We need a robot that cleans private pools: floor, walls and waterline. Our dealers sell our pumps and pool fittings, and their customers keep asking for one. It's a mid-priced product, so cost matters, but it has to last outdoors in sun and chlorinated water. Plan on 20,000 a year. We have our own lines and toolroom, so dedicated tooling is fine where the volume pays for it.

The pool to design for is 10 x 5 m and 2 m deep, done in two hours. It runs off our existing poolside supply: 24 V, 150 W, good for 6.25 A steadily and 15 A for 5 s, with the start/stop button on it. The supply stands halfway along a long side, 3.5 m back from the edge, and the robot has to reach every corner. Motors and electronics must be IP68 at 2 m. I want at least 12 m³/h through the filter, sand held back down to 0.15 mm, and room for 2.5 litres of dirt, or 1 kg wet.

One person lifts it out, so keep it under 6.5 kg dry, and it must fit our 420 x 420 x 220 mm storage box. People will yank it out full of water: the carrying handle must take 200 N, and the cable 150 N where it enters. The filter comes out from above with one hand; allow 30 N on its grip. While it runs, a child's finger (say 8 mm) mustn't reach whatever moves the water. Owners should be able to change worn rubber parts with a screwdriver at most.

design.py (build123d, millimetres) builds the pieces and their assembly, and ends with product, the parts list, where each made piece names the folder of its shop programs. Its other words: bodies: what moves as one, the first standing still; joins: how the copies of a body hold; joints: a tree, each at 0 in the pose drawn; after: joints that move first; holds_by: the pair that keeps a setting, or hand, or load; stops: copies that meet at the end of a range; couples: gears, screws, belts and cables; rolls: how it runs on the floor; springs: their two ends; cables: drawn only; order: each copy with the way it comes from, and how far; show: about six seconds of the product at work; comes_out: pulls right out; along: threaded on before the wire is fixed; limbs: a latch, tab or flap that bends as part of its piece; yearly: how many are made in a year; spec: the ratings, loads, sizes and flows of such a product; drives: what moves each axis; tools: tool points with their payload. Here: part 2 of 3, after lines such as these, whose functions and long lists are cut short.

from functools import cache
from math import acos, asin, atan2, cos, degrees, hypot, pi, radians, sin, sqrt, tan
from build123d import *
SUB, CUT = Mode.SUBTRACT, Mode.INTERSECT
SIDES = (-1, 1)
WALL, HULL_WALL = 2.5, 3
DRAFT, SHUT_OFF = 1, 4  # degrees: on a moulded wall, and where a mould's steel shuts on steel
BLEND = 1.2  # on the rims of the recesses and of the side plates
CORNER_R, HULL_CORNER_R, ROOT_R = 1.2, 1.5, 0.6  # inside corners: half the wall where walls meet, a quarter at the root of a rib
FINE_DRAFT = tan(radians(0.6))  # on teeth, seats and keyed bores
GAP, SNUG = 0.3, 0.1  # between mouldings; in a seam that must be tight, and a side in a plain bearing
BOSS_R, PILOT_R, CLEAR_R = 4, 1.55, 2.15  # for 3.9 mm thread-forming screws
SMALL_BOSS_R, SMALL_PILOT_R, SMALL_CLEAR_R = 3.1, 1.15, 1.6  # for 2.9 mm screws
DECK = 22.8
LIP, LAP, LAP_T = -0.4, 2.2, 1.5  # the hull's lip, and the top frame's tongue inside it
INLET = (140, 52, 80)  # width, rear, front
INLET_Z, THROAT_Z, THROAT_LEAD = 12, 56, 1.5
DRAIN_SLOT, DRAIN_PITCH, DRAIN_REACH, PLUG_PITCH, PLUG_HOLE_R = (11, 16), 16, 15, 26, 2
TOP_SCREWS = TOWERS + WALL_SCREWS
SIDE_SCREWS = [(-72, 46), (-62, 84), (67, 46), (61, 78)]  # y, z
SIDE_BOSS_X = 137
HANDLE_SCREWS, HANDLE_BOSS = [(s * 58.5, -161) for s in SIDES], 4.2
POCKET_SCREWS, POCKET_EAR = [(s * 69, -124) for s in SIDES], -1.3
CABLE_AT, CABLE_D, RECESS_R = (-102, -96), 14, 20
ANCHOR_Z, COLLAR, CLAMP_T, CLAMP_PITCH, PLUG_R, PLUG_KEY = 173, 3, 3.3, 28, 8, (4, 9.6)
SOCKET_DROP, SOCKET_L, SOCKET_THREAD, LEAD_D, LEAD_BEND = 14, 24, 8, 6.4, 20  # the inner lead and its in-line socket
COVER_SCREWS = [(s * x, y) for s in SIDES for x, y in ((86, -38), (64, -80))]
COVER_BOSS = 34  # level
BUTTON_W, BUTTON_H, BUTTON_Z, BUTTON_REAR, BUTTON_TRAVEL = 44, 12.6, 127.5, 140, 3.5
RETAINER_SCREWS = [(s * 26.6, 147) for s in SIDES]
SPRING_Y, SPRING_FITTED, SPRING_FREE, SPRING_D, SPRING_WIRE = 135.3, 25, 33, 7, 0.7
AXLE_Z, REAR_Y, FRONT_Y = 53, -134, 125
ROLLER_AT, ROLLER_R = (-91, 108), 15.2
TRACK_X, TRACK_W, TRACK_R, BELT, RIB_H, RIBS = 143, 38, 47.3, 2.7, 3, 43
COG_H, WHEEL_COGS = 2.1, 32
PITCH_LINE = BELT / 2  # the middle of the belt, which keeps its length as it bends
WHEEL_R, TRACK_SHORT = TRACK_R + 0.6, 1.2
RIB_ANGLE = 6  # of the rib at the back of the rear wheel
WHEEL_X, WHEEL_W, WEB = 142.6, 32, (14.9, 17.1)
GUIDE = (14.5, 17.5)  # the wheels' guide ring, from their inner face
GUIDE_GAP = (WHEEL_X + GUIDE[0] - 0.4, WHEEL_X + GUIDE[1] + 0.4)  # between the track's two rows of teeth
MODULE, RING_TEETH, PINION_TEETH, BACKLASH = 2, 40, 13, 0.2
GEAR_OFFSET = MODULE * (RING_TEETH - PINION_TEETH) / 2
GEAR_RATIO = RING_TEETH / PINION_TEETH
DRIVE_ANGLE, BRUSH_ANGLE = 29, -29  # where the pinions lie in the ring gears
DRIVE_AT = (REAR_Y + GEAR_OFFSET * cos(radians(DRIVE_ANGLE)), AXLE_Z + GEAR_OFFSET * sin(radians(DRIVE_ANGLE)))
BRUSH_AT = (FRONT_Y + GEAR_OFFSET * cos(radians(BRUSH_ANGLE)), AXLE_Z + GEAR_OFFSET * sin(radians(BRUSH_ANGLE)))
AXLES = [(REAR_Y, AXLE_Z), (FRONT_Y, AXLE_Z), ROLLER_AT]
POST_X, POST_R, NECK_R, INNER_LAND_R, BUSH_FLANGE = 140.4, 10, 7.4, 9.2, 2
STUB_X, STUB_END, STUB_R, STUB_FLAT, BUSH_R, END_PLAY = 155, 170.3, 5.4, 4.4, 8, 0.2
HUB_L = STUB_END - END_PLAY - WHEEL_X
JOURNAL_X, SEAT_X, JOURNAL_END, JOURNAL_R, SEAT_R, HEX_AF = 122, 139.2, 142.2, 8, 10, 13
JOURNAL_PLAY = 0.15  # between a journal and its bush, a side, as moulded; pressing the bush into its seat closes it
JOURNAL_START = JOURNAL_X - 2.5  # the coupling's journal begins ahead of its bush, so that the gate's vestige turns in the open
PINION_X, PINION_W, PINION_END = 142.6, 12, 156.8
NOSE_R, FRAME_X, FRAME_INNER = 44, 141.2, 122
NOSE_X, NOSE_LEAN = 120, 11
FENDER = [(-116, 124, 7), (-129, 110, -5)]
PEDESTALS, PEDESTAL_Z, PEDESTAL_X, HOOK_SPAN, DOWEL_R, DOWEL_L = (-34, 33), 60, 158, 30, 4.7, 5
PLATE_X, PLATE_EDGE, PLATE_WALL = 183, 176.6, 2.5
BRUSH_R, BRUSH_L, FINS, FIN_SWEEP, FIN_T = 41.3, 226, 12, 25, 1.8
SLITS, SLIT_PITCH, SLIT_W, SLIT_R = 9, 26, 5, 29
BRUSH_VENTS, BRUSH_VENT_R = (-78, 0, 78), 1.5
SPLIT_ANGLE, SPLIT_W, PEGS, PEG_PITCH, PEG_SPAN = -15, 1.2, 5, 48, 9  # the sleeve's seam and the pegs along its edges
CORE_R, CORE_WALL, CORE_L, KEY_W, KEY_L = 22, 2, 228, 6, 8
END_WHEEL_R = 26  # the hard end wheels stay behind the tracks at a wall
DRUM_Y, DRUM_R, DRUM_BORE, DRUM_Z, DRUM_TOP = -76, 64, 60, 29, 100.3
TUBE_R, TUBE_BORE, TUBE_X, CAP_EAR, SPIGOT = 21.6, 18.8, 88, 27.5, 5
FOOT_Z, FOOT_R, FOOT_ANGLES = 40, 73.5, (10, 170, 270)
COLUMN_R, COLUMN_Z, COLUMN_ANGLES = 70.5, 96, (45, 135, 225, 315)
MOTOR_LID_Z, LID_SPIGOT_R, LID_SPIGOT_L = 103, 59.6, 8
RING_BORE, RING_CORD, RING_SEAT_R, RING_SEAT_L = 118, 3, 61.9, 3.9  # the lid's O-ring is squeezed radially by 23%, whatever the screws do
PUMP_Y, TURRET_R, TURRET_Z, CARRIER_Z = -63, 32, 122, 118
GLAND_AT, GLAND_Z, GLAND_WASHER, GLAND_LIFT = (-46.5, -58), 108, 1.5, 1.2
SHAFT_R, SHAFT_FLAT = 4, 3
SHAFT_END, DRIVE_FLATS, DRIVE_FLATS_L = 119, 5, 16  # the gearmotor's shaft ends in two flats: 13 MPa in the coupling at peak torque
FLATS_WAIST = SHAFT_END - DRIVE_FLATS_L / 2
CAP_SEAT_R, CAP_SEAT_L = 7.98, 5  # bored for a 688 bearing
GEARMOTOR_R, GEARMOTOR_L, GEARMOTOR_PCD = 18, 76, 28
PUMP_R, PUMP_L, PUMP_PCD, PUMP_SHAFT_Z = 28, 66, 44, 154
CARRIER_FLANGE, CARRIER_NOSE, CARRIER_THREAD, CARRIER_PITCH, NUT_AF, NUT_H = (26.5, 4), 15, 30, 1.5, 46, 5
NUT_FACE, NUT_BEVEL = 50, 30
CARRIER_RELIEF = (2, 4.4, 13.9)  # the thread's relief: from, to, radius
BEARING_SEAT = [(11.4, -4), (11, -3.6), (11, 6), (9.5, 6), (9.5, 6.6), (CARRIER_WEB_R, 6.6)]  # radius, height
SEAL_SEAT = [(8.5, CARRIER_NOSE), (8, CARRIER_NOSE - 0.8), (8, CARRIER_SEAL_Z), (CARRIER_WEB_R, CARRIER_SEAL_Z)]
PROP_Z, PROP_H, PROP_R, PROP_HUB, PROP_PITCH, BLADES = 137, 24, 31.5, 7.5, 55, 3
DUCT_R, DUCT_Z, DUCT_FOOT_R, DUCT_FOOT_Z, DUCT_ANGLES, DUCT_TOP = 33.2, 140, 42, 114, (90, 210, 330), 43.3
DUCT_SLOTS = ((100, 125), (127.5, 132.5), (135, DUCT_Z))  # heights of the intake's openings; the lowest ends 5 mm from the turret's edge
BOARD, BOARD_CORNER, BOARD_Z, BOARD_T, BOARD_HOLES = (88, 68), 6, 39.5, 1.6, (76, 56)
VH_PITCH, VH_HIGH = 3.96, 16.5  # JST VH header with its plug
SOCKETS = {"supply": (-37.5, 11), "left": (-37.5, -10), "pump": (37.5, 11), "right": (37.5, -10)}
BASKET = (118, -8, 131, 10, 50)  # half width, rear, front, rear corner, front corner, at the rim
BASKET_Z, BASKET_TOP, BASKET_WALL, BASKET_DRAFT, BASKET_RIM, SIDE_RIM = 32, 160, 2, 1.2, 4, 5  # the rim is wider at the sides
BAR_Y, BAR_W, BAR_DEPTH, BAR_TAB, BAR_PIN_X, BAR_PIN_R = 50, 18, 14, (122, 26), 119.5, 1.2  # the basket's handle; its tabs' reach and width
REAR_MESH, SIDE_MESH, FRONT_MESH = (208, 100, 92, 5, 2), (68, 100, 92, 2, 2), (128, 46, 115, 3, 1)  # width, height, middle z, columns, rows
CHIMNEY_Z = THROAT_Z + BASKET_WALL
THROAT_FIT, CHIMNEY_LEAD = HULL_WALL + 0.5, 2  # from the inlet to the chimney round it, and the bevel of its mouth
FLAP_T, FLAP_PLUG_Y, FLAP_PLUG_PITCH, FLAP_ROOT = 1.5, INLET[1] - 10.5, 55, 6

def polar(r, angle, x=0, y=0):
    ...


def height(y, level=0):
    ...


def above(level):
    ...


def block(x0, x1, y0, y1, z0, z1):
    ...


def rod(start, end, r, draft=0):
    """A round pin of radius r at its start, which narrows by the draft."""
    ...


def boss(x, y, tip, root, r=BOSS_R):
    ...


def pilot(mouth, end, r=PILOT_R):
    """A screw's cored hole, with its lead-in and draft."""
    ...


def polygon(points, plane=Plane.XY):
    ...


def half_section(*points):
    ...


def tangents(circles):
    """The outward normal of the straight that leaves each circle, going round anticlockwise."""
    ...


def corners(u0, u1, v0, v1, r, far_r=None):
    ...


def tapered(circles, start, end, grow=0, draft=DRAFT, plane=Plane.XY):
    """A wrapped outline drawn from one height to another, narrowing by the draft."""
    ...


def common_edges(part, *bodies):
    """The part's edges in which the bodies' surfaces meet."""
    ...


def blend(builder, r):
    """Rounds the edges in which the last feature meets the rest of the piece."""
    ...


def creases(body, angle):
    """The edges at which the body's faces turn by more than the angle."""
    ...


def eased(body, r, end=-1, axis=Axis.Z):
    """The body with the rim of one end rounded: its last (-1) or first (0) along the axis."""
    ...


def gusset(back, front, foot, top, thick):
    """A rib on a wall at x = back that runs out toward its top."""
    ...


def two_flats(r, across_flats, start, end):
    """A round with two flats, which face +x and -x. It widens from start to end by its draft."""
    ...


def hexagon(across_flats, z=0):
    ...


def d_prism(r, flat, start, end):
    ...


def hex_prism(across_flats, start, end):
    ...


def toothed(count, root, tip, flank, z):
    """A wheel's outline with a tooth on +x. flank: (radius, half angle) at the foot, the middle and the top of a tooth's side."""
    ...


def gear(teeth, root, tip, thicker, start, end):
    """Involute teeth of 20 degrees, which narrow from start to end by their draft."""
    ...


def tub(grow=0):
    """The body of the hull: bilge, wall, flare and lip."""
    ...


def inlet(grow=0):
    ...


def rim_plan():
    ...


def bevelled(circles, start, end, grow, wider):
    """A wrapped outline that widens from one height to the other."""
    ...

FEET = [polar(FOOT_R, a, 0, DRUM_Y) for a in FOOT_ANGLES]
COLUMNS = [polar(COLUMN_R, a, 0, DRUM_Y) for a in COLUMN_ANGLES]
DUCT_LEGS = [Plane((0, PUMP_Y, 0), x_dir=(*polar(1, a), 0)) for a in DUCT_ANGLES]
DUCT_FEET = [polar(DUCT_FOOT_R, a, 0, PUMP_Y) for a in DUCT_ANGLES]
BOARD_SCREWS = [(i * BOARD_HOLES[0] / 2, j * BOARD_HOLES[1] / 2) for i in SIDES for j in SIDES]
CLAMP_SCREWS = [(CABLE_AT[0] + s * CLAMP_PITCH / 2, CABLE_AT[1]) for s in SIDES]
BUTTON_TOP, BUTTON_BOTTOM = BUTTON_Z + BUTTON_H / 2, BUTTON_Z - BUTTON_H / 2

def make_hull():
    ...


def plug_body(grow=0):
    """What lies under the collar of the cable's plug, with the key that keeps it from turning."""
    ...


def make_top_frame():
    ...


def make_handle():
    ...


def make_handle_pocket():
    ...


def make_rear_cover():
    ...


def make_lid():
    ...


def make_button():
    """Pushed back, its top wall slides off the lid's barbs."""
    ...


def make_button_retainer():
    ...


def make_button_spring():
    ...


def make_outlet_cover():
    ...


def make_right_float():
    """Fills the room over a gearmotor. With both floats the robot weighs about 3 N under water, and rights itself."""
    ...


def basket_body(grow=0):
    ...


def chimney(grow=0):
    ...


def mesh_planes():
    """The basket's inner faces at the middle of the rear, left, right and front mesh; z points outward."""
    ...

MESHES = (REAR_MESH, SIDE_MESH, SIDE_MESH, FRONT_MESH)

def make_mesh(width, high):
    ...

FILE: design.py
def make_side_mesh():
    return make_mesh(*SIDE_MESH[:2])


def make_front_mesh():
    """The basket empties through it when the robot hangs by its handle."""
    return make_mesh(*FRONT_MESH[:2])


def mesh_panels():
    return [make_mesh(*mesh[:2]).moved(plane.location) for mesh, plane in zip(MESHES, mesh_planes())]


BAR_PINS = [(s * BAR_PIN_X, BAR_Y) for s in SIDES]


def make_basket():
    rim = DECK + BASKET_WALL
    with BuildPart() as basket:
        add(basket_body())
        add(tapered(rim_plan(), 130, 175, BASKET_RIM, 0) & above(DECK))
        add(above(rim), mode=SUB)
        add(basket_body(-BASKET_WALL), mode=SUB)
        # chimney whose bevelled mouth finds the hull's throat and whose ledge sits on it, with a pocket and holes for the flap's plugs behind it
        add(tapered(chimney(BASKET_WALL), BASKET_Z + 1, CHIMNEY_Z))
        pocket = corners(-INLET[0] / 2 - THROAT_FIT, INLET[0] / 2 + THROAT_FIT, FLAP_PLUG_Y - 4, FLAP_PLUG_Y + 5.2, 3)
        add([tapered(plan, BASKET_Z, THROAT_Z) for plan in (inlet(THROAT_FIT), pocket)], mode=SUB)
        add(bevelled(inlet(THROAT_FIT), BASKET_Z + CHIMNEY_LEAD + 0.5, BASKET_Z, -0.5, CHIMNEY_LEAD + 0.5), mode=SUB)
        add(tapered(inlet(), BASKET_Z, CHIMNEY_Z, -GAP, 0), mode=SUB)
        add([rod((k * FLAP_PLUG_PITCH, FLAP_PLUG_Y, CHIMNEY_Z), (k * FLAP_PLUG_PITCH, FLAP_PLUG_Y, THROAT_Z), PLUG_HOLE_R) for k in (-1, 0, 1)], mode=SUB)
        # pins that locate the handle for its welds
        add([rod((x, y, height(y, rim - 1)), (x, y, height(y, rim + 2)), BAR_PIN_R, DRAFT) for x, y in BAR_PINS])
        # windows, with the mesh moulded in behind them
        for plane, (width, high, _, columns, rows) in zip(mesh_planes(), MESHES):
            across, up = (width - 4) / columns, (high - 4) / rows
            with BuildSketch(plane):
                with GridLocations(across, up, columns, rows):
                    RectangleRounded(across - 4, up - 4, 2)
            extrude(amount=3, both=True, mode=SUB)
        add(mesh_panels(), mode=SUB)
    return basket.part


def bar_body(grow=0):
    top, half = height(BAR_Y, DECK + BASKET_WALL), BASKET[0] - BASKET_WALL - 1.5
    body = tapered(corners(-half, half, BAR_Y - BAR_W / 2, BAR_Y + BAR_W / 2, 6), top + 6, top - BAR_DEPTH - grow, grow)
    return body.fillet(5 + grow, body.faces().sort_by(Axis.Z)[0].edges())


def make_basket_handle():
    """A hollow bar across the basket, over its centre of mass, for one hand."""
    rim, (reach, width) = DECK + BASKET_WALL, BAR_TAB
    with BuildPart() as handle:
        add(bar_body())
        add([tapered(corners(*sorted((s * (reach - 20), s * reach)), BAR_Y - width / 2, BAR_Y + width / 2, 3), 145, 170, 0, 0) & above(rim) for s in SIDES])
        add(above(rim + WALL), mode=SUB)
        add(bar_body(-BASKET_WALL), mode=SUB)
        add([rod((x, y, 145), (x, y, 170), BAR_PIN_R + SNUG) for x, y in BAR_PINS], mode=SUB)
    return handle.part


def flap_plug(wall):
    """A barbed rubber plug that is pulled through a wall; a negative wall lies below the flap."""
    r, way = PLUG_HOLE_R, 1 if wall > 0 else -1
    return Solid.revolve(half_section((0, 0), (r, 0), (r, wall), (r + 0.6, wall), (r + 0.6, wall + way * 0.5), (r - 0.8, wall + way * 3), (0, wall + way * 3)), 360, Axis.Z)


def make_inlet_flap():
    with BuildPart() as flap:
        with BuildSketch():
            with Locations((0, -5)):
                RectangleRounded(INLET[0] + 9, INLET[2] - FLAP_PLUG_Y + 9, 4, align=(Align.CENTER, Align.MIN))
        extrude(amount=FLAP_T)
        with GridLocations(FLAP_PLUG_PITCH, 0, 3, 1):
            add(flap_plug(-BASKET_WALL))
    return flap.part


def make_drain_flap():
    """Lies under the hull's slots; z = 0 is the face that seals."""
    with BuildPart() as flap:
        with BuildSketch():
            with Locations((0, 5)):
                RectangleRounded(4 * DRAIN_PITCH + 6, DRAIN_REACH + DRAIN_SLOT[1] / 2 + 9, 4, align=(Align.CENTER, Align.MAX))
        extrude(amount=-FLAP_T)
        with GridLocations(PLUG_PITCH, 0, 3, 1):
            add(flap_plug(HULL_WALL))
    return flap.part


# ---------------------------------------------------------------- running gear

def track_path(grow=0):
    """The wheels and the roller that the track's inner face lies on."""
    return [(REAR_Y + TRACK_SHORT, AXLE_Z, TRACK_R + grow), (FRONT_Y - TRACK_SHORT, AXLE_Z, TRACK_R + grow), (*ROLLER_AT, ROLLER_R + COG_H + grow)]


def track_runs():
    """Each arc of the pitch line: its circle, the angles at which it starts and turns, and the straight that follows."""
    path = track_path(PITCH_LINE)
    normals = tangents(path)
    return [(c, normals[k - 1], (normals[k] - normals[k - 1]) % 360, sqrt((c[0] - n[0]) ** 2 + (c[1] - n[1]) ** 2 - (c[2] - n[2]) ** 2))
            for k, (c, n) in enumerate(zip(path, path[1:] + path[:1]))]


TRACK_LENGTH = sum(c[2] * radians(turn) + straight for c, _, turn, straight in track_runs())
COG_PITCH = TRACK_LENGTH / (2 * RIBS)
FIRST_RIB = (TRACK_R + PITCH_LINE) * radians((180 - RIB_ANGLE - track_runs()[0][1]) % 360)


def on_track(run):
    """y, z and the outward normal's angle on the track's inner face, so far along its pitch line."""
    run %= TRACK_LENGTH
    for (y, z, r), start, turn, straight in track_runs():
        arc = r * radians(turn)
        if run <= arc + straight:
            angle = start + degrees(min(run, arc) / r)
            return (*polar(max(run - arc, 0), angle + 90, *polar(r - PITCH_LINE, angle, y, z)), angle)
        run -= arc + straight


def track_spots(count, x, shift=0):
    """Evenly spaced planes on the inner face: x points out of the track, z across it."""
    spots = [on_track(FIRST_RIB + (k + shift) * TRACK_LENGTH / count) for k in range(count)]
    return [Plane((x, y, z), x_dir=(0, *polar(1, angle)), z_dir=(1, 0, 0)).location for y, z, angle in spots]


def make_track_rib():
    top = BELT + RIB_H
    with BuildPart() as rib:
        extrude(polygon([(1, -4.4), (BELT, -4.4), (top - 0.3, -3.5), (top, -2.2), (top, 2.2), (top - 0.3, 3.5), (BELT, 4.4), (1, 4.4)]), TRACK_W, dir=(0, 0, 1))
        add(tapered(corners(-10, top + 0.01, -10, TRACK_W - 0.01, RIB_H + 0.6), -6, 6, 0, 0, Plane.XZ), mode=CUT)
        add([block(top - 0.7, top + 1, s * 0.8, s * 1.8, -1, TRACK_W) for s in SIDES], mode=SUB)
    return rib.part


def cog_section(grow=0, z=0):
    foot, top, high = 2.2 + grow, 1.8 + grow, COG_H + grow
    return polygon([(1, -foot), (1, foot), (0, foot), (-high, top), (-high, -top), (0, -foot)], Plane.XY.offset(z))


def track_cogs(start, end, shift):
    """A row of teeth on the track's inner face, between two x. The outer row is shifted by half a pitch."""
    cog = Solid.extrude(cog_section(), (0, 0, end - start))
    return [cog.moved(spot) for spot in track_spots(2 * RIBS, start, shift)]


def make_right_track():
    rib = make_track_rib()
    with BuildPart() as track:
        add(tapered(track_path(BELT), TRACK_X, TRACK_X + TRACK_W, 0, 0, Plane.YZ))
        add(tapered(track_path(), TRACK_X, TRACK_X + TRACK_W, 0, 0, Plane.YZ), mode=SUB)
        with Locations(track_spots(RIBS, TRACK_X)):
            add(rib)
        add(track_cogs(TRACK_X, GUIDE_GAP[0], 0) + track_cogs(GUIDE_GAP[1], WHEEL_X + WHEEL_W, 0.5))
    return track.part


def mirrored(right):
    with BuildPart() as left:
        add(right)
        mirror(about=Plane.YZ, mode=Mode.REPLACE)
    return left.part


def make_left_track():
    return mirrored(make_right_track())


def cogs(start, end):
    """The wheel's outer teeth, which narrow from start to end by their draft."""
    outlines = []
    for z in (start, end):
        less = abs(z - start) * FINE_DRAFT
        root, tip = TRACK_R - COG_H - 0.1 - less, WHEEL_R - less
        outlines.append(toothed(WHEEL_COGS, root, tip, [(root, degrees((1.95 - less) / root)), (tip, degrees((1.6 - less) / tip))], z))
    return Solid.make_loft(outlines, True)


def land(r, x):
    """The radius at x of a seat or journal that is r at the wheels' inner face, and narrows outward by its draft."""
    return r - (x - WHEEL_X) * FINE_DRAFT


def hub_section():
    """Hub of a wheel or roller, from its inner face."""
    end, bore = HUB_L, BUSH_R + SNUG
    return half_section((bore + 0.3, WEB[0]), (BUSH_R + 2.4, WEB[0]), (BUSH_R + 2.2, end), (land(bore, WHEEL_X + end), end), (land(bore, WHEEL_X + WEB[0] + 0.45), WEB[0] + 0.45))


def make_wheel():
    """z = 0 is the inner face, where the ring gear opens."""
    ring = MODULE * RING_TEETH / 2
    with BuildPart() as wheel:
        add([cogs(GUIDE[0], 0), cogs(GUIDE[1], WHEEL_W).moved(Rot(Z=180 / WHEEL_COGS))])
        add(rod((0, 0, GUIDE[0]), (0, 0, GUIDE[1]), WHEEL_R))
        add(gear(RING_TEETH, ring - 1.15, ring + 2.55, BACKLASH + 0.25, 0, WEB[0]), mode=SUB)
        add(eased(rod((0, 0, WEB[1]), (0, 0, WHEEL_W), ring + 2.4, -0.6), CORNER_R, 0), mode=SUB)
        add(rod((0, 0, 0), (0, 0, WHEEL_W), BUSH_R + 1), mode=SUB)
        revolve(hub_section(), Axis.Z)
        bore = INNER_LAND_R + SNUG  # the hub runs on through the ring gear
        revolve(half_section((bore + 0.4, 0), (bore + 1.8, 0), (bore + 1.96, WEB[0]), (land(bore, WHEEL_X + WEB[0]), WEB[0]), (land(bore, WHEEL_X + 0.4), 0.4)), Axis.Z)
        circles = wheel.edges().filter_by(GeomType.CIRCLE)
        fillet([e for e in circles if e.is_closed and BUSH_R + 2 < e.radius < BUSH_R + 4 and WEB[0] - 0.1 < e.center().Z < WEB[1] + 0.1], CORNER_R)
        # spokes and windows
        with PolarLocations(0, 6):
            add(tapered([(BUSH_R + 1.8, 0, 0.9), (ring + 2.6, 0, 0.9)], WEB[1] - 0.5, WEB[1] + 6, 0, DRAFT))
        blend(wheel, ROOT_R)
        with BuildSketch(Plane.XY.offset(WEB[0])):
            with PolarLocations(29, 6, 30):
                Circle(7)
        extrude(amount=WEB[1] - WEB[0], mode=SUB)
    return wheel.part


def make_roller():
    r, end = ROLLER_R, WHEEL_W
    with BuildPart() as roller:
        revolve(half_section((r - 2, 0), (r - 0.15, 0), (r, GUIDE[0]), (r + COG_H, GUIDE[0]), (r + COG_H, GUIDE[1]), (r, GUIDE[1]), (r - 0.15, end), (r - 2, end),
                             (r - 2.15, WEB[1]), (BUSH_R + 1, WEB[1]), (BUSH_R + 1, WEB[0]), (r - 2.15, WEB[0])), Axis.Z)
        revolve(hub_section(), Axis.Z)
    return roller.part


def make_wheel_bush():
    """z = 0 stands on the side frame's post. It is a push fit on the axle, and keyed by the stub's flat."""
    length, neck, step = STUB_END - POST_X, STUB_X - POST_X, WHEEL_X + WEB[0] - END_PLAY - POST_X
    on = lambda r, z: (land(r, POST_X + z), z)
    with BuildPart() as bush:
        revolve(half_section((NECK_R + 0.4, 0), (INNER_LAND_R + 2, 0), (INNER_LAND_R + 2, BUSH_FLANGE), on(INNER_LAND_R, BUSH_FLANGE), on(INNER_LAND_R, step - 0.4), on(INNER_LAND_R - 0.4, step),
                             on(BUSH_R, step), on(BUSH_R, length - 0.5), on(BUSH_R - 0.5, length), (0, length), (0, neck + SNUG), on(NECK_R, neck + SNUG), on(NECK_R, 0.4)), Axis.Z)
        add(d_prism(STUB_R, STUB_FLAT, neck, length), mode=SUB)
    return bush.part


def make_wheel_disc():
    with BuildPart() as disc:
        revolve(half_section((CLEAR_R, 0), (BUSH_R + 2.5, 0), (BUSH_R + 2.5, WALL - 0.6), (BUSH_R + 1.9, WALL), (CLEAR_R, WALL)), Axis.Z)
    return disc.part


def make_shaft_bush():
    """z = 0 is the inner end. It is pressed into the side frame, keyed by its lug, and its nose keeps the flange off the ring gear."""
    seat, face, length, bore = SEAT_X - JOURNAL_X, FRAME_X - JOURNAL_X, JOURNAL_END - JOURNAL_X, JOURNAL_R + JOURNAL_PLAY
    tight = SEAT_R + 0.04
    end = tight - seat * FINE_DRAFT
    on = lambda r, z: (land(r, JOURNAL_X + z), z)
    with BuildPart() as bush:
        revolve(half_section(on(bore + 0.3, 0), (end - 0.3, 0), (end + 0.4 * FINE_DRAFT, 0.4), (tight, seat), (SEAT_R + 2, seat), (SEAT_R + 2, face), (SEAT_R, face), (SEAT_R - 0.1, length),
                             on(bore, length), on(bore, 0.4)), Axis.Z)
        add(block(SEAT_R - 0.8, SEAT_R + 2, -1.4, 1.4, seat - 2.8, seat))
    return bush.part


def make_pinion():
    pitch, length = MODULE * PINION_TEETH / 2, PINION_END - PINION_X
    with BuildPart() as pinion:
        add(gear(PINION_TEETH, pitch - 1.25 * MODULE, pitch + MODULE, -BACKLASH / 2, 0, PINION_W))
        add(rod((0, 0, PINION_W), (0, 0, length), 9.6))
        add(hex_prism(HEX_AF, 0, length), mode=SUB)  # a push fit on the taper
        chamfer(pinion.faces().sort_by(Axis.Z)[0].inner_wires()[0].edges(), 0.25)
    return pinion.part


def make_brush_collar():
    """Stands in the pinion's place at the brush's free end, and keeps the bush in its seat."""
    length = PINION_END - PINION_X
    with BuildPart() as collar:
        revolve(half_section((0, 0), (11, 0), (11, 2), (9.8, 2), (9.6, length), (0, length)), Axis.Z)
        add(hex_prism(HEX_AF, 0, length), mode=SUB)
        chamfer(collar.faces().sort_by(Axis.Z)[0].inner_wires()[0].edges(), 0.25)
    return collar.part


def make_coupling():
    """z = 0 is the robot's middle plane."""
    mouth, end = SHAFT_END - DRIVE_FLATS_L, PINION_END - 1
    with BuildPart() as coupling:
        revolve(half_section((0, mouth), (6.6, mouth), (6.8, JOURNAL_START - 1.5), (land(JOURNAL_R, JOURNAL_START), JOURNAL_START), (JOURNAL_R, PINION_X), (0, PINION_X)), Axis.Z)
        add(hex_prism(HEX_AF, PINION_X, end))
        chamfer(coupling.faces().sort_by(Axis.Z)[-1].edges(), 0.5)
        add(rod((0, 0, end), (0, 0, SHAFT_END), 4.6, 0.6), mode=SUB)
        # drafted both ways from its waist, the bore is a push fit on the flats; its mouth stops on their shoulders
        add([two_flats(SHAFT_R, DRIVE_FLATS - 0.08, FLATS_WAIST, z) for z in (mouth, SHAFT_END)], mode=SUB)
        chamfer(coupling.faces().sort_by(Axis.Z)[0].inner_wires()[0].edges(), 0.4)
    return coupling.part


def nacelle(grow=0, end=FRAME_X):
    """The body of a side frame: it lies against the hull, and swells into a housing at the rear wheel."""
    outline = [(REAR_Y, AXLE_Z, NOSE_R), (FRONT_Y, AXLE_Z, NOSE_R), *FENDER]
    body = tapered(outline, end, 96, grow + (end - FRAME_X) * tan(radians(DRAFT)), DRAFT, Plane.YZ)
    lean = Plane((NOSE_X - grow, 0, 0), x_dir=(0, 1, 0), z_dir=(cos(radians(NOSE_LEAN)), 0, sin(radians(NOSE_LEAN))))
    housing = Solid.make_box(400, 400, 100).moved(lean.location * Pos(-250, -150, 0))
    housing &= Solid.extrude(polygon([(130 - grow, -60), (60 - grow, -150), (60 - grow, -220), (130 - grow, -220)]), (0, 0, 200))
    return body - (block(0, FRAME_INNER - grow, -250, 250, -10, 200) - housing) - tub(0.4 - grow)


def pedestal(y):
    return corners(y - 11, y + 11, PEDESTAL_Z - HOOK_SPAN / 2 - 7, PEDESTAL_Z + HOOK_SPAN / 2 + 7, 4)


def frame_hollows(grow=0):
    """What cores the side frame's stubs, sockets and pedestals from the hull's side."""
    return [*(eased(rod((POST_X - WALL + grow, *at), (90, *at), POST_R - WALL + grow, -0.6), CORNER_R, axis=Axis.X) for at in AXLES),
            *(rod((STUB_X - WALL + grow, *at), (130, *at), NECK_R - 3 + grow, -0.6) for at in AXLES),
            *(rod((SIDE_BOSS_X + grow, *at), (90, *at), BOSS_R + 0.15 + grow, -0.6) for at in SIDE_SCREWS),
            *(eased(tapered(pedestal(y), PEDESTAL_X - WALL + grow, 90, grow - 2.2, -DRAFT, Plane.YZ), CORNER_R, axis=Axis.X) for y in PEDESTALS),
            *(rod((PEDESTAL_X + DOWEL_L - 2.2 + grow, y, PEDESTAL_Z), (150, y, PEDESTAL_Z), DOWEL_R - 2.2 + grow, -0.6) for y in PEDESTALS)]


def make_right_side_frame():
    seats = (DRIVE_AT, BRUSH_AT)
    with BuildPart() as frame:
        add(nacelle())
        room = nacelle(-HULL_WALL, FRAME_X + 1)
        add(room.fillet(HULL_CORNER_R, [edge for edge in creases(room, 55) if edge.center().X < FRAME_X]), mode=SUB)
        # axle stubs, bush seats, screw sockets and the side plate's pedestals with their dowels
        stock = nacelle(-HULL_WALL / 2, 180)
        rear, front, roller = [rod((POST_X, *at), (110, *at), POST_R, -0.6) for at in AXLES]
        posts = [rear, roller] + [rod((SIDE_BOSS_X + WALL, *at), (110, *at), BOSS_R + 2.3, -0.6) for at in SIDE_SCREWS]
        posts += [tapered(pedestal(y), PEDESTAL_X, 110, 0, -DRAFT, Plane.YZ) for y in PEDESTALS]
        add([post & stock for post in posts])
        blend(frame, CORNER_R)
        add([rod((SEAT_X, *at), (110, *at), SEAT_R + 2.3, -0.6) & stock for at in seats])
        blend(frame, ROOT_R)
        add(front & stock)
        # ribs that tie each wheel's post to its pinion's seat and to the rim, so that the gears keep their distance
        for at, angle in zip(AXLES, (DRIVE_ANGLE, BRUSH_ANGLE)):
            for turn, reach in ((0, GEAR_OFFSET - SEAT_R - 1), (92, NOSE_R + 6), (180, NOSE_R + 6), (250, NOSE_R + 6)):
                add(tapered([(*polar(POST_R - 1, angle + turn, *at), 0.7), (*polar(reach, angle + turn, *at), 0.7)], SEAT_X - 1, 100, 0, -0.6, Plane.YZ) & stock)
        add([rod((POST_X - 1, *at), (STUB_X, *at), land(NECK_R, POST_X - 1), 0.6) for at in AXLES])
        blend(frame, 0.4)  # under the bushes' chamfers
        add([rod((PEDESTAL_X, y, PEDESTAL_Z), (PEDESTAL_X + DOWEL_L, y, PEDESTAL_Z), DOWEL_R, 3) for y in PEDESTALS])
        with Locations([across(1, 0, at, 90) for at in AXLES]):
            add(d_prism(STUB_R, STUB_FLAT, STUB_X, STUB_END))
        chamfer([e for face in frame.faces().group_by(Axis.X)[-1] for e in face.edges()], 0.4)
        add(frame_hollows() + [rod((SEAT_X, *at), (100, *at), SEAT_R, 0.6) for at in seats], mode=SUB)
        holes = [pilot((STUB_END, *at), (STUB_X - 3, *at)) for at in AXLES]
        holes += [rod((FRAME_X, *at), (SIDE_BOSS_X - 1, *at), CLEAR_R) for at in SIDE_SCREWS]
        holes += [block(SEAT_X - 3, SEAT_X + 1, y - 1.5, y + 1.5, z + SEAT_R - 1, z + SEAT_R + 3) for y, z in seats]
        holes += [block(PEDESTAL_X - 3, PEDESTAL_X + 1, y - 5.2, y + 5.2, PEDESTAL_Z + s * (HOOK_SPAN / 2 + 0.1), PEDESTAL_Z + s * (HOOK_SPAN / 2 - 3.2))
                  for y in PEDESTALS for s in SIDES]
        add(holes, mode=SUB)
    return frame.part


def make_left_side_frame():
    return mirrored(make_right_side_frame())


def plate_face(grow=0):
    """All that lies behind the side plate's face, which is bevelled to the rear, the front and the bottom."""
    x = PLATE_X + grow
    plan = polygon([(100, -200), (x - 3.8, -200), (x, -95), (x, FRONT_Y), (x - 3.6, FRONT_Y + 60), (100, FRONT_Y + 60)])
    end = polygon([(100, -5), (x - 2.8, -5), (x, 32), (x, 150), (100, 150)], Plane.XZ.offset(250))
    return Solid.extrude(plan.moved(Pos(0, 0, -10)), (0, 0, 170)) & Solid.extrude(end, (0, 500, 0))


def make_right_side_plate():
    back = PLATE_X - PLATE_WALL / 2
    with BuildPart() as plate:
        outline = tapered(track_path(-1), PLATE_EDGE, PLATE_X + 1, 0, 2, Plane.YZ)
        add(outline & plate_face())
        fillet(common_edges(plate, outline, plate_face()), BLEND)
        add(tapered(track_path(-1 - PLATE_WALL), PLATE_EDGE, PLATE_X + 1, 0, 2, Plane.YZ) & plate_face(-PLATE_WALL), mode=SUB)
        # sleeves that stand on the wheels' discs, and keep the plate's ends off the wheels
        for at in AXLES[:2]:
            foot, root = (STUB_END + WALL, *at), (PLATE_X, *at)
            add((rod(foot, root, 6.2, -0.6) - rod(foot, root, 4.8, 0.6)) & plate_face(-PLATE_WALL / 2))
        # sleeves that stand on the frame's pedestals round their dowels, and snap hooks, whose 60 degree backs let go at about 25 N a pedestal when the plate is prised off by its rim
        catch = PEDESTAL_X - WALL + 0.1
        for y in PEDESTALS:
            add(rod((PEDESTAL_X, y, PEDESTAL_Z), (back, y, PEDESTAL_Z), 6, -0.6) - rod((PEDESTAL_X, y, PEDESTAL_Z), (back, y, PEDESTAL_Z), DOWEL_R + 0.2, 0.6))
            for s in SIDES:
                hook = [(back, 0.9), (PLATE_EDGE, 0.8), (PLATE_EDGE, 0), (catch, 0), (catch - 0.5, 0.9), (catch - 1.5, 0.85), (catch - 4.7, -0.4), (catch - 4.7, -1.5), (back, -1.8)]
                side = polygon([(x, PEDESTAL_Z + s * (HOOK_SPAN / 2 + up)) for x, up in hook], Plane.XZ.offset(10 - y))
                add(Solid.extrude(side, (0, 20, 0)) & tapered(corners(y - 5, y + 5, 0, 120, 1), back + 1, 150, 0.1, 0.6, Plane.YZ))
    return plate.part


def make_left_side_plate():
    return mirrored(make_right_side_plate())


# ---------------------------------------------------------------- brush

def fin_line():
    """A fin's root and tip."""
    root = CORE_R + 1
    along = root * cos(radians(FIN_SWEEP))
    return (root, 0), polar(sqrt(along ** 2 + (BRUSH_R - FIN_T / 3) ** 2 - root ** 2) - along, FIN_SWEEP, root, 0)

def make_brush_sleeve():
    """Split along its length: it is wrapped round the core and pegged down, and is changed with the brush in place."""
    root, tip = fin_line()
    peg_root = CORE_R + 0.5
    peg_wall = peg_root - sqrt((CORE_R - CORE_WALL) ** 2 - (PEG_SPAN / 2) ** 2)
    with BuildPart() as sleeve:
        with PolarLocations(0, FINS):
            add(tapered([(*root, FIN_T / 2), (*tip, FIN_T / 3)], -BRUSH_L / 2, BRUSH_L / 2, 0, 0))
        with Locations([(0, 0, (k - (SLITS - 1) / 2) * SLIT_PITCH - SLIT_W / 2) for k in range(SLITS)]):
            add(ring(2 * SLIT_R, 2 * BRUSH_R + 2, SLIT_W), mode=SUB)
        Cylinder(CORE_R + 2, BRUSH_L)
        Cylinder(CORE_R, BRUSH_L, mode=SUB)
        x, y = polar(CORE_R - 1, SPLIT_ANGLE + 180)
        add([rod((x, y, z), (x - 5, y, z), BRUSH_VENT_R) for z in BRUSH_VENTS], mode=SUB)
        with Locations(Plane((*polar(peg_root, SPLIT_ANGLE), 0), x_dir=(0, 0, 1), z_dir=(*polar(1, SPLIT_ANGLE), 0))):
            Box(BRUSH_L, SPLIT_W, 4, mode=SUB)
            with GridLocations(PEG_PITCH, PEG_SPAN, PEGS, 2):
                add(flap_plug(-peg_wall))
    return sleeve.part


def make_brush_core():
    with BuildPart() as core:
        Cylinder(CORE_R, CORE_L, rotation=(0, 90, 0))
        Cylinder(CORE_R - CORE_WALL, CORE_L, rotation=(0, 90, 0), mode=SUB)
        with BuildSketch():
            with GridLocations(CORE_L, 0, 2, 1):
                SlotOverall(2 * KEY_L, KEY_W)
            with GridLocations(PEG_PITCH, PEG_SPAN, PEGS, 2):
                Circle(PLUG_HOLE_R)
        extrude(amount=CORE_R + 1, mode=SUB)
    return core.part


def make_brush_hub():
    """The end wheel; z = 0 is the robot's middle plane, and the key lies on +x."""
    face, bore, end = CORE_L / 2, CORE_R - CORE_WALL - 0.1, PINION_END - 1
    shoulder = JOURNAL_X - GAP
    with BuildPart() as hub:
        revolve(half_section((bore - 2, face - 16), (bore - 0.6, face - 16), (bore - 0.15, face - 15), (bore, face), (END_WHEEL_R, face), (END_WHEEL_R - 0.1, face + 5.5),
                             (END_WHEEL_R - 0.8, face + 6.2), (END_WHEEL_R - 2.4, face + 6.2), (END_WHEEL_R - 2.5, face + WALL), (11.1, face + WALL), (11, shoulder),
                             (land(JOURNAL_R, shoulder), shoulder), (JOURNAL_R, PINION_X), (0, PINION_X), (0, face), (bore - 2.2, face)), Axis.Z)
        add(hex_prism(HEX_AF, PINION_X, end))
        chamfer(hub.faces().sort_by(Axis.Z)[-1].edges(), 0.5)
        revolve(half_section((0, face - 1), (8.2, face - 1), (8.1, shoulder - WALL), (4.9, shoulder + 1), (4.4, end - WALL), (0, end - WALL)), Axis.Z, mode=SUB)
        add(block(bore - 1, CORE_R - 0.4, -KEY_W / 2 + 0.1, KEY_W / 2 - 0.1, face - KEY_L + KEY_W / 2, face))
        with PolarLocations(0, 6, 30):
            add(tapered([(10.5, 0, 0.8), (END_WHEEL_R - 2, 0, 0.8)], face + WALL, face + 5, 0, 0))
        with PolarLocations(15, 6):  # the core floods and drains through these
            add(rod((0, 0, face), (0, 0, face + WALL), 2), mode=SUB)
    return hub.part


# ---------------------------------------------------------------- motor unit, all

def drum_room(grow=0):
    floor = DRUM_Z + 3 - grow
    room = rod((0, DRUM_Y, DRUM_TOP + 1), (0, DRUM_Y, floor), DRUM_BORE + grow, 0.55)
    return room.fillet(4 + grow, room.faces().sort_by(Axis.Z)[0].edges())


def ring_seat():
    """The step in the drum's mouth in which the lid's O-ring lies, with its lead-in."""
    floor = DRUM_TOP - RING_SEAT_L
    side = half_section((0, floor), (RING_SEAT_R - 0.02, floor), (RING_SEAT_R + 0.02, DRUM_TOP - 1), (RING_SEAT_R + 0.5, DRUM_TOP), (0, DRUM_TOP))
    return Solid.revolve(side, 360, Axis.Z).moved(Pos(Y=DRUM_Y))


def tube_bore(side):
    """The gearmotor's room, with the seat of the cap's O-ring at its mouth."""
    bore = half_section((0, 15), (TUBE_BORE - 0.7, 15), (TUBE_BORE, TUBE_X - 3.3), (20.5, TUBE_X - 3.3), (20.5, TUBE_X - 0.5), (21, TUBE_X), (0, TUBE_X))
    return Solid.revolve(bore, 360, Axis.Z).moved(across(side, 0, DRIVE_AT))


def foot_plane(angle):
    return Plane((0, DRUM_Y, 0), x_dir=(*polar(1, angle), 0))


def foot_plan():
    return corners(DRUM_R - 2, FOOT_R + 7, -7.5, 7.5, 1)


def foot_well(angle):
    """The room over a foot. It widens upward, and so does the pad on the drum."""
    return tapered(foot_plan(), FOOT_Z + 1.5, DRIVE_AT[1] + 1, 0, -SHUT_OFF, foot_plane(angle))


def make_motor_housing():
    y, z = DRIVE_AT
    with BuildPart() as housing:
        add([rod((0, DRUM_Y, z), (0, DRUM_Y, end), DRUM_R, 0.6) for end in (DRUM_Z, DRUM_TOP)])
        fillet(housing.faces().sort_by(Axis.Z)[0].edges(), 7)
        add(rod((-TUBE_X, y, z), (TUBE_X, y, z), TUBE_R))
        blend(housing, HULL_CORNER_R)
        for s in SIDES:
            add(rod((s * (TUBE_X - 14), y, z), (s * TUBE_X, y, z), TUBE_R + 1.4))
            add(tapered([(y - CAP_EAR, z, BOSS_R), (y + CAP_EAR, z, BOSS_R)], s * (TUBE_X - 14), s * TUBE_X, 0, 0, Plane.YZ) & block(-200, 200, -200, 0, z - 1.5, z + 1.5))
            add([rod((s * (TUBE_X - 14), y + t * CAP_EAR, z), (s * TUBE_X, y + t * CAP_EAR, z), BOSS_R) for t in SIDES])
        for angle, (cx, cy) in zip(COLUMN_ANGLES, COLUMNS):
            add(boss(cx, cy, COLUMN_Z, z))
            add(tapered([(DRUM_R - 2, 0, 1), (COLUMN_R - 2, 0, 1)], COLUMN_Z, z, 0, -0.6, foot_plane(angle)))
        for angle in FOOT_ANGLES:
            plane = foot_plane(angle)
            add(tapered(foot_plan(), FOOT_Z, FOOT_Z + 3, 0, 0, plane))
            add(tapered(corners(DRUM_R - 2, DRUM_R + 0.4, -12, 12, 0.5), FOOT_Z, z, 0, 0.6, plane) & foot_well(angle))
            add([gusset(DRUM_R - 2, FOOT_R + 4, FOOT_Z + 3, z - 4, 2.2).moved(plane.location * Pos(0, t * 6, 0)) for t in SIDES])
        # sockets under the side feet, one round and one long, go over the hull's bosses and line the shafts up with their bushes
        for (x, v), long in zip(FEET, (0.4, 0)):
            mouth, fit = FOOT_Z - 2.5, BOSS_R + 0.06
            add(rod((x, v, FOOT_Z), (x, v, mouth), fit + 2.2, DRAFT))
            side = Solid.revolve(half_section((0, mouth), (fit + 0.7, mouth), (fit, mouth + 0.7), (fit - 0.02, FOOT_Z), (0, FOOT_Z)), 360, Axis.Z)
            add([side.moved(Pos(x + dx, v)) for dx in {-long, long}], mode=SUB)
        add([drum_room(), ring_seat()], mode=SUB)
        add([tube_bore(s) for s in SIDES], mode=SUB)
        add([boss(x, DRUM_Y + v, BOARD_Z, DRUM_Z + 2, SMALL_BOSS_R) for x, v in BOARD_SCREWS])
        blend(housing, ROOT_R)
        holes = [pilot((x, DRUM_Y + v, BOARD_Z), (x, DRUM_Y + v, DRUM_Z + 2.1), SMALL_PILOT_R) for x, v in BOARD_SCREWS]
        holes += [pilot((cx, cy, COLUMN_Z), (cx, cy, z if cy > DRUM_Y else COLUMN_Z - 14)) for cx, cy in COLUMNS]
        holes += [pilot((s * TUBE_X, y + t * CAP_EAR, z), (s * (TUBE_X - 12), y + t * CAP_EAR, z)) for s in SIDES for t in SIDES]
        holes += [rod((fx, fy, FOOT_Z), (fx, fy, FOOT_Z + 3), CLEAR_R) for fx, fy in FEET]
        add(holes, mode=SUB)
    return housing.part


def make_motor_lid():
    rim, centre, pump = DRUM_R + WALL, (0, DRUM_Y), (0, PUMP_Y)
    with BuildPart() as lid:
        r, end = LID_SPIGOT_R, DRUM_TOP - LID_SPIGOT_L
        side = half_section((0, DRUM_TOP), (r - 2.4, DRUM_TOP), (r - 2.3, end), (r - 0.9, end), (r - 0.05, end + 2), (r + 0.02, DRUM_TOP),
                            (DRUM_R + 0.3, DRUM_TOP), (DRUM_R + 0.4, COLUMN_Z), (rim, COLUMN_Z), (rim - 0.15, MOTOR_LID_Z + 3),
                            (rim - 1.9, MOTOR_LID_Z + 3), (rim - 2, MOTOR_LID_Z), (0, MOTOR_LID_Z))
        corner = lambda *at: side.vertices().sort_by_distance((at[0], 0, at[1]))[0]
        side = side.fillet_2d(CORNER_R, [corner(r - 2.4, DRUM_TOP), corner(rim - 2, MOTOR_LID_Z)])
        side = side.fillet_2d(0.5, [corner(r, DRUM_TOP), corner(DRUM_R, DRUM_TOP)])
        add(Solid.revolve(side, 360, Axis.Z).moved(Pos(*centre)))
        # turret for the pump motor, the gland's pad with its M12 x 1.5 thread, and the duct's bosses
        add([eased(rod((*pump, MOTOR_LID_Z - 1), (*pump, TURRET_Z), TURRET_R, DRAFT), CORNER_R + WALL), boss(*GLAND_AT, GLAND_Z, MOTOR_LID_Z - 1, 9.2),
             *(boss(x, y, DUCT_FOOT_Z, MOTOR_LID_Z - 1) for x, y in DUCT_FEET)])
        blend(lid, CORNER_R)
        add([tapered([(DRUM_R - 4, 0, 0.8), (DRUM_R + 1, 0, 0.8)], MOTOR_LID_Z, MOTOR_LID_Z + 2.5, 0, 0, foot_plane(a)) for a in range(15, 360, 30)])
        for angle in COLUMN_ANGLES:
            ear = tapered([(COLUMN_R, 0, 4.8), (DRUM_R - 4, 0, 9)], COLUMN_Z, COLUMN_Z + 3, 0, 0, foot_plane(angle))
            add(ear - rod((*centre, 90), (*centre, 110), DRUM_R + 1))
        room = half_section((0, DRUM_TOP), (TURRET_R - 3, DRUM_TOP), (TURRET_R - 3.3, CARRIER_Z), (17.6, CARRIER_Z), (17.6, CARRIER_Z + 1.55),
                            (CARRIER_THREAD / 2 + 0.15, CARRIER_Z + 1.55), (CARRIER_THREAD / 2 + 0.15, TURRET_Z), (0, TURRET_Z))
        room = room.fillet_2d(CORNER_R, room.vertices().sort_by_distance((TURRET_R, 0, CARRIER_Z))[:1])
        add(Solid.revolve(room, 360, Axis.Z).moved(Pos(*pump)), mode=SUB)
        fillet(lid.edges(Select.LAST).group_by(Axis.Z)[0], CORNER_R + WALL)
        holes = [pilot((x, y, DUCT_FOOT_Z), (x, y, MOTOR_LID_Z - 0.5)) for x, y in DUCT_FEET]
        holes += [rod((x, y, 90), (x, y, 110), CLEAR_R) for x, y in COLUMNS] + [rod((*GLAND_AT, DRUM_TOP), (*GLAND_AT, GLAND_Z), 6)]
        add(holes, mode=SUB)
    return lid.part


def make_end_cap():
    """z = 0 bears on the tube. It holds a 688 bearing and an 8 x 16 x 7 seal, and the gearmotor is screwed to it."""
    spigot = TUBE_BORE - GAP
    with BuildPart() as cap:
        with BuildSketch():
            Circle(TUBE_R + 1.4)
            SlotCenterToCenter(2 * CAP_EAR, 10)
            with GridLocations(2 * CAP_EAR, 0, 2, 1):
                Circle(CLEAR_R, mode=SUB)
        extrude(amount=3)
        revolve(half_section((spigot - 2.2, 0), (spigot - 2.1, -SPIGOT), (spigot - 0.5, -SPIGOT), (spigot, -SPIGOT + 0.8), (spigot, 0)), Axis.Z)
        revolve(half_section((10.1, 0), (10.1, -SPIGOT), (11.8, -SPIGOT), (11.9, 0)), Axis.Z)
        add(rod((0, 0, 3), (0, 0, 14), 10.7, DRAFT))
        with PolarLocations(0, 4):
            add(gusset(10, 17, 3, 12, 2))
        with PolarLocations(GEARMOTOR_PCD / 2, 4, 45):
            add(rod((0, 0, -SPIGOT), (0, 0, 0), 3.3, -0.6))
            add(rod((0, 0, -SPIGOT), (0, 0, 3), 1.6), mode=SUB)
        revolve(half_section((0, 0), (8.4, 0), (CAP_SEAT_R, 0.4), (CAP_SEAT_R, CAP_SEAT_L), (6.6, CAP_SEAT_L), (6.6, 7), (8, 7), (8, 13.5), (8.5, 14), (0, 14)), Axis.Z, mode=SUB)
    return cap.part


def make_seal_carrier():
    """z = 0 bears under the lid. It holds a 608 bearing and an 8 x 16 x 7 seal, and the pump motor is screwed to it."""
    (flange, thick), r, (low, high, relief) = CARRIER_FLANGE, CARRIER_THREAD / 2, CARRIER_RELIEF
    with BuildPart() as carrier:
        revolve(half_section((flange, -thick), (flange, 0), (r, 0), (r, low), (relief, low), (relief, high), (r, high), (r, CARRIER_NOSE - 1), (r - 1, CARRIER_NOSE),
                             *SEAL_SEAT, *BEARING_SEAT[::-1]), Axis.Z)
        with PolarLocations(PUMP_PCD / 2, 3):
            CounterSinkHole(1.6, 3.4, thick, 90)
    return carrier.part


def make_carrier_nut():
    with BuildPart() as nut:  # M30 x 1.5
        extrude(hexagon(NUT_AF), NUT_H)
        bore, face, bevel = CARRIER_THREAD / 2, NUT_FACE / 2, 2 * tan(radians(NUT_BEVEL))
        revolve(half_section((bore, 0), (face, 0), (face + 2, bevel), (face + 2, NUT_H - bevel), (face, NUT_H), (bore, NUT_H)), Axis.Z, mode=CUT)
    return nut.part


def blade_slab(trail, lead, r):
    """What lies between two left-handed helicoids of the blades' pitch, so many degrees each side of the blade on +x."""
    turn = -360 * PROP_H / PROP_PITCH
    a0, a1 = -turn / 2 - trail, -turn / 2 + lead
    hub = PROP_HUB - 1.5
    sector = Wire([Edge.make_line(polar(hub, a0), polar(r, a0)), Edge.make_three_point_arc(polar(r, a0), polar(r, (a0 + a1) / 2), polar(r, a1)),
                   Edge.make_line(polar(r, a1), polar(hub, a1)), Edge.make_three_point_arc(polar(hub, a1), polar(hub, (a0 + a1) / 2), polar(hub, a0))])
    return Solid.extrude_linear_with_rotation(Face(sector), (0, 0, 0), (0, 0, PROP_H), turn)


def make_propeller():
    shaft = PUMP_SHAFT_Z - PROP_Z
    plan = tapered([(3, 0, 3), (*polar(PROP_R - 4, -40), 4), (*polar(PROP_R + 10, 0), 8), (*polar(PROP_R - 7, 34), 7)], 0, PROP_H, 0, 0)
    blade = blade_slab(7.5, 7.5, PROP_R + 2) & plan & rod((0, 0, 0), (0, 0, PROP_H), PROP_R)
    with BuildPart() as propeller:
        add([rod((0, 0, PROP_H / 2), (0, 0, end), PROP_HUB, DRAFT) for end in (0, PROP_H)])
        with PolarLocations(0, BLADES):
            add(blade)
        add(d_prism(SHAFT_R + 0.2, SHAFT_FLAT + 0.2, 0, shaft), mode=SUB)
        chamfer(propeller.faces().sort_by(Axis.Z)[0].inner_wires()[0].edges(), 0.5)
        with Locations((0, 0, PROP_H)):
            CounterBoreHole(2.15, 4.4, PROP_H - shaft - 3)
    return propeller.part


def duct_body(grow=0):
    return rod((0, PUMP_Y, DUCT_FOOT_Z), (0, PUMP_Y, 200), DUCT_R + 0.5 + grow, 0.7)


def duct_leg(plane):
    """What lies between two windows, from the duct outward."""
    return tapered(corners(20, 100, -7, 7, 1), DUCT_FOOT_Z, DUCT_Z + 1, 0, -SHUT_OFF, plane)


def make_duct():
    with BuildPart() as duct:
        add(duct_body(2))
        add(above(DUCT_TOP), mode=SUB)
        # between the legs two rings on short posts stay, which keep a child's finger off the propeller when the basket is out
        stays = [duct_leg(p) for p in DUCT_LEGS]
        stays += [block(-45, -25, s * 8.5 - 1, s * 8.5 + 1, DUCT_SLOTS[1][0] - 1, DUCT_Z + 1).moved(p.location) for p in DUCT_LEGS for s in SIDES]
        for slot in DUCT_SLOTS:
            add(block(-60, 60, -120, 0, *slot) - stays, mode=SUB)
        for p in DUCT_LEGS:
            add(tapered(corners(DUCT_R, DUCT_FOOT_R + 5, -7, 7, 0.5), DUCT_FOOT_Z, DUCT_FOOT_Z + WALL, 0, 0, p))
            add([gusset(DUCT_R, DUCT_FOOT_R + 4, DUCT_FOOT_Z + WALL, DUCT_Z, 1.8).moved(p.location * Pos(0, s * 5.6, 0)) for s in SIDES])
        add(duct_body(), mode=SUB)
        add([rod((x, y, DUCT_FOOT_Z), (x, y, DUCT_FOOT_Z + WALL), CLEAR_R) for x, y in DUCT_FEET], mode=SUB)
    return duct.part


def make_control_board():
    with BuildPart() as board:
        with BuildSketch():
            RectangleRounded(*BOARD, BOARD_CORNER)
            with Locations(BOARD_SCREWS):
                Circle(SMALL_CLEAR_R, mode=SUB)
            for name, pins in (("supply", 4), ("pump", 2)):  # JST VH headers
                with Locations(SOCKETS[name]):
                    with GridLocations(0, VH_PITCH, 1, pins):
                        Circle(0.85, mode=SUB)
        extrude(amount=BOARD_T)
    return board.part


# ---------------------------------------------------------------- bought parts

def turned(*points):
    with BuildPart() as part:
        revolve(half_section(*points), Axis.Z)
    return part.part


def ring(bore, outside, width):
    return turned((bore / 2, 0), (outside / 2, 0), (outside / 2, width), (bore / 2, width))


def make_pan_screw(d, length, head, high, point):
    with BuildPart() as screw:
        revolve(half_section((0, -length), (max(d / 2 - point / 2, 0.3), -length), (d / 2, point - length), (d / 2, 0), (head / 2, 0), (head / 2, high / 2), (head / 3, high), (0, high)), Axis.Z)
        with PolarLocations(0, 2, 0, 180):
            add(block(-d / 2, d / 2, -d / 9, d / 9, high / 2.5, high), mode=SUB)
    return screw.part


def make_countersunk_screw():
    return turned((0, -8), (1.2, -8), (1.5, -7.7), (1.5, -1.86), (3.36, 0), (0, 0))


def make_o_ring(bore, cord):
    with BuildPart() as o_ring:
        Torus((bore + cord) / 2, cord / 2)
    return o_ring.part


def make_shaft_seal():
    r, lip = 8.12, SHAFT_R - 0.15  # its rubber case is sold oversize
    return turned((lip, 0), (r, 0), (r, 7), (r - 1.3, 7), (r - 1.3, 1.5), (lip + 1.4, 1.5), (lip + 1.4, 5.5), (lip, 5.5), (lip, 4.5), (lip + 0.5, 3.5), (lip + 0.5, 1.5), (lip, 1))


def make_gearmotor():
    """z = 0 is the gearbox's face."""
    r = GEARMOTOR_R
    with BuildPart() as motor:
        revolve(half_section((0, -GEARMOTOR_L), (r - 4, -GEARMOTOR_L), (r - 4, 6 - GEARMOTOR_L), (r - 0.2, 6 - GEARMOTOR_L), (r - 0.2, -26), (r, -26), (r, 0), (10, 0), (10, 2),
                             (SHAFT_R, 2), (SHAFT_R, -10), (0, -10)), Axis.Z)
        with PolarLocations(GEARMOTOR_PCD / 2, 4, 45):
            add(rod((0, 0, 0), (0, 0, -6), 1.5), mode=SUB)
    return motor.part


def flatted_shaft(start, flat, end, flats):
    """flats: how far each lies from the axis, along x."""
    with BuildPart() as shaft:
        revolve(half_section((0, start), (SHAFT_R, start), (SHAFT_R, end - 0.5), (SHAFT_R - 0.5, end), (0, end)), Axis.Z)
        add([block(x, 3 * x, -5, 5, flat, end) for x in flats], mode=SUB)
    return shaft.part


def make_gearmotor_shaft():
    end = SHAFT_END - TUBE_X + SPIGOT
    return flatted_shaft(-10, end - DRIVE_FLATS_L, end, [s * DRIVE_FLATS / 2 for s in SIDES])


PUMP_FACE_Z = CARRIER_Z - CARRIER_FLANGE[1]


def make_pump_motor():
    r = PUMP_R
    with BuildPart() as motor:
        revolve(half_section((0, -PUMP_L), (r - 2, -PUMP_L), (r, 2 - PUMP_L), (r, 0), (10.95, 0), (10.95, 3), (8.5, 3), (8.5, 1), (SHAFT_R, 1), (SHAFT_R, -50), (0, -50)), Axis.Z)
        with PolarLocations(PUMP_PCD / 2, 3):
            add(rod((0, 0, 0), (0, 0, -6), 1.5), mode=SUB)
    return motor.part


def make_pump_shaft():
    end = PUMP_SHAFT_Z - PUMP_FACE_Z
    with BuildPart() as shaft:
        add(flatted_shaft(-50, PROP_Z - PUMP_FACE_Z - 0.5, end, [SHAFT_FLAT]))
        add(rod((0, 0, end), (0, 0, end - 12), 2), mode=SUB)
    return shaft.part


def make_gland():
    with BuildPart() as gland:
        revolve(half_section((0, -8), (6, -8), (6, 5.5), (8.35, 5.5), (8.35, 16), (6, 22), (0, 22)), Axis.Z)
        extrude(hexagon(15), 3.5)
        Cylinder(3.25, 60, mode=SUB)
    return gland.part


def make_cable_plug():
    """The floating cable's moulded end; z = 0 is the underside of its anchor collar. Its nose has an M12 x 1 thread."""
    end = -SOCKET_DROP - SOCKET_THREAD
    with BuildPart() as plug:
        revolve(half_section((0, end), (5.5, end), (6, end + 0.5), (6, 0), (10.5, 0), (10.5, COLLAR), (CABLE_D / 2, COLLAR), (CABLE_D / 2, 8), (0, 8)), Axis.Z)
        add(plug_body())
    return plug.part


def make_lead_socket():
    """z = 0 is the face of its coupling ring; the lead leaves downward. It is slim enough to pass the hole in the top frame's pad."""
    r, floor = PLUG_R - 0.2, -SOCKET_THREAD - 1
    return turned((6, 0), (r - 0.8, 0), (r, -0.8), (r, -11), (r - 1, -12), (r - 1, -18), (LEAD_D / 2 + 0.8, -SOCKET_L), (0, -SOCKET_L), (0, floor), (6, floor))


def make_board_socket(length, width, high):
    with BuildPart() as socket:
        Box(width, length, high * 0.65, align=(Align.CENTER, Align.CENTER, Align.MIN))
        Box(width - 1.6, length - 1.6, high, align=(Align.CENTER, Align.CENTER, Align.MIN))
        add(block(0, width / 2, -1.5, 1.5, 0, high * 0.9))
    return socket.part


# ---------------------------------------------------------------- places

def across(side, x, at, angle=0):
    """On the transverse axis through at = (y, z): z points outward, x lies at the angle from forward."""
    return Plane((side * x, *at), x_dir=(0, *polar(1, angle)), z_dir=(side, 0, 0)).location


def wheel_angle(k):
    """The turn of the rear (0) or front (1) wheel that puts its teeth between the track's."""
    runs = track_runs()
    middle = sum(c[2] * radians(turn) + straight for c, _, turn, straight in runs[:k]) + (TRACK_R + PITCH_LINE) * radians(runs[k][2]) / 2
    return on_track(FIRST_RIB + (round((middle - FIRST_RIB) / COG_PITCH) + 0.5) * COG_PITCH)[2]


DRIVE_TURN = DRIVE_ANGLE + (wheel_angle(0) - DRIVE_ANGLE) * GEAR_RATIO
FIN_TIP_ANGLE = degrees(atan2(*fin_line()[1][::-1])) - SPLIT_ANGLE
BRUSH_TURN = min((BRUSH_ANGLE + (wheel_angle(1) - BRUSH_ANGLE) * GEAR_RATIO + k * 360 / PINION_TEETH for k in range(PINION_TEETH)),
                 key=lambda turn: abs((turn + FIN_TIP_ANGLE + 90) % (360 / FINS) - 180 / FINS))


def seat(x, y, z, down=True):
    """Where a screw's head bears; down: it is driven downward."""
    return Location((x, y, z), (0, 0, 0) if down else (180, 0, 0))


def round_of(radius, count, start=0):
    return [Pos(*polar(radius, start + 360 * k / count)) for k in range(count)]


SCREW_PLACES = {
    "cap": [across(s, TUBE_X + 3, (DRIVE_AT[0] + t * CAP_EAR, DRIVE_AT[1])) for s in SIDES for t in SIDES],
    "motor lid": [seat(x, y, COLUMN_Z + 3) for x, y in COLUMNS],
    "duct": [seat(x, y, DUCT_FOOT_Z + WALL) for x, y in DUCT_FEET],
    "feet": [seat(x, y, FOOT_Z + 3) for x, y in FEET],
    "frames": [across(s, SIDE_BOSS_X + WALL, at) for s in SIDES for at in SIDE_SCREWS],
    "discs": [across(s, STUB_END + WALL, at) for s in SIDES for at in AXLES],
    "pocket": [seat(x, y, height(y, POCKET_EAR) - WALL, False) for x, y in POCKET_SCREWS],
    "retainer": [seat(x, y, BUTTON_BOTTOM - 0.2 - WALL, False) for x, y in RETAINER_SCREWS],
    "top": [seat(x, y, height(y, LIP - 1) + WALL) for x, y in TOP_SCREWS],
    "cover": [seat(x, y, height(y, COVER_BOSS) + WALL) for x, y in COVER_SCREWS]}
SMALL_SCREW_PLACES = {
    "board": [seat(x, DRUM_Y + y, BOARD_Z + BOARD_T) for x, y in BOARD_SCREWS],
    "handle": [seat(x, y, height(y, HANDLE_BOSS) - 1.8, False) for x, y in HANDLE_SCREWS],
    "clamp": [seat(x, y, ANCHOR_Z + COLLAR + CLAMP_T) for x, y in CLAMP_SCREWS]}


def on_board(name):
    x, y = SOCKETS[name]
    return x, DRUM_Y + y, BOARD_Z + BOARD_T


if __name__ == "__main__":
    here = Location()
    wheel, roller, wheel_bush, disc, shaft_bush = make_wheel(), make_roller(), make_wheel_bush(), make_wheel_disc(), make_shaft_bush()
    pinion, coupling, brush_hub, end_cap = make_pinion(), make_coupling(), make_brush_hub(), make_end_cap()
    gearmotor, gearmotor_shaft = make_gearmotor(), make_gearmotor_shaft()
    side_mesh, drain_flap, right_float = make_side_mesh(), make_drain_flap(), make_right_float()
    right_track, right_frame, right_plate = make_right_track(), make_right_side_frame(), make_right_side_plate()
    inner_688, outer_688, shaft_seal, cap_ring = ring(8, 10.6, 5), ring(10.6, 16, 5), make_shaft_seal(), make_o_ring(37, 2.5)
    screw, small_screw = make_pan_screw(3.9, 13, 7.4, 3.24, 3.1), make_pan_screw(2.9, 9.5, 5.5, 2.41, 2.3)
    sealing_screw, sunk_screw = make_pan_screw(3, 12, 5.6, 2.4, 0.4), make_countersunk_screw()
    machine_screw = make_pan_screw(4, 12, 8, 3.1, 0.5)
    drive_socket = make_board_socket(17.4, 5.8, 10)
    pump = Pos(0, PUMP_Y, 0)
    assembly = Compound(children=[
        here * make_hull(),  # Hull-1
        here * make_top_frame(),  # Top frame-1
        here * make_handle(),  # Handle-1
        here * make_handle_pocket(),  # Handle pocket-1
        here * make_rear_cover(),  # Rear cover-1
        here * make_lid(),  # Lid-1
        here * make_button(),  # Button-1
        here * make_button_retainer(),  # Button retainer-1
        Location((0, SPRING_Y, BUTTON_Z), (-90, 0, 0)) * make_button_spring(),  # Button spring-1
        here * make_outlet_cover(),  # Outlet cover-1
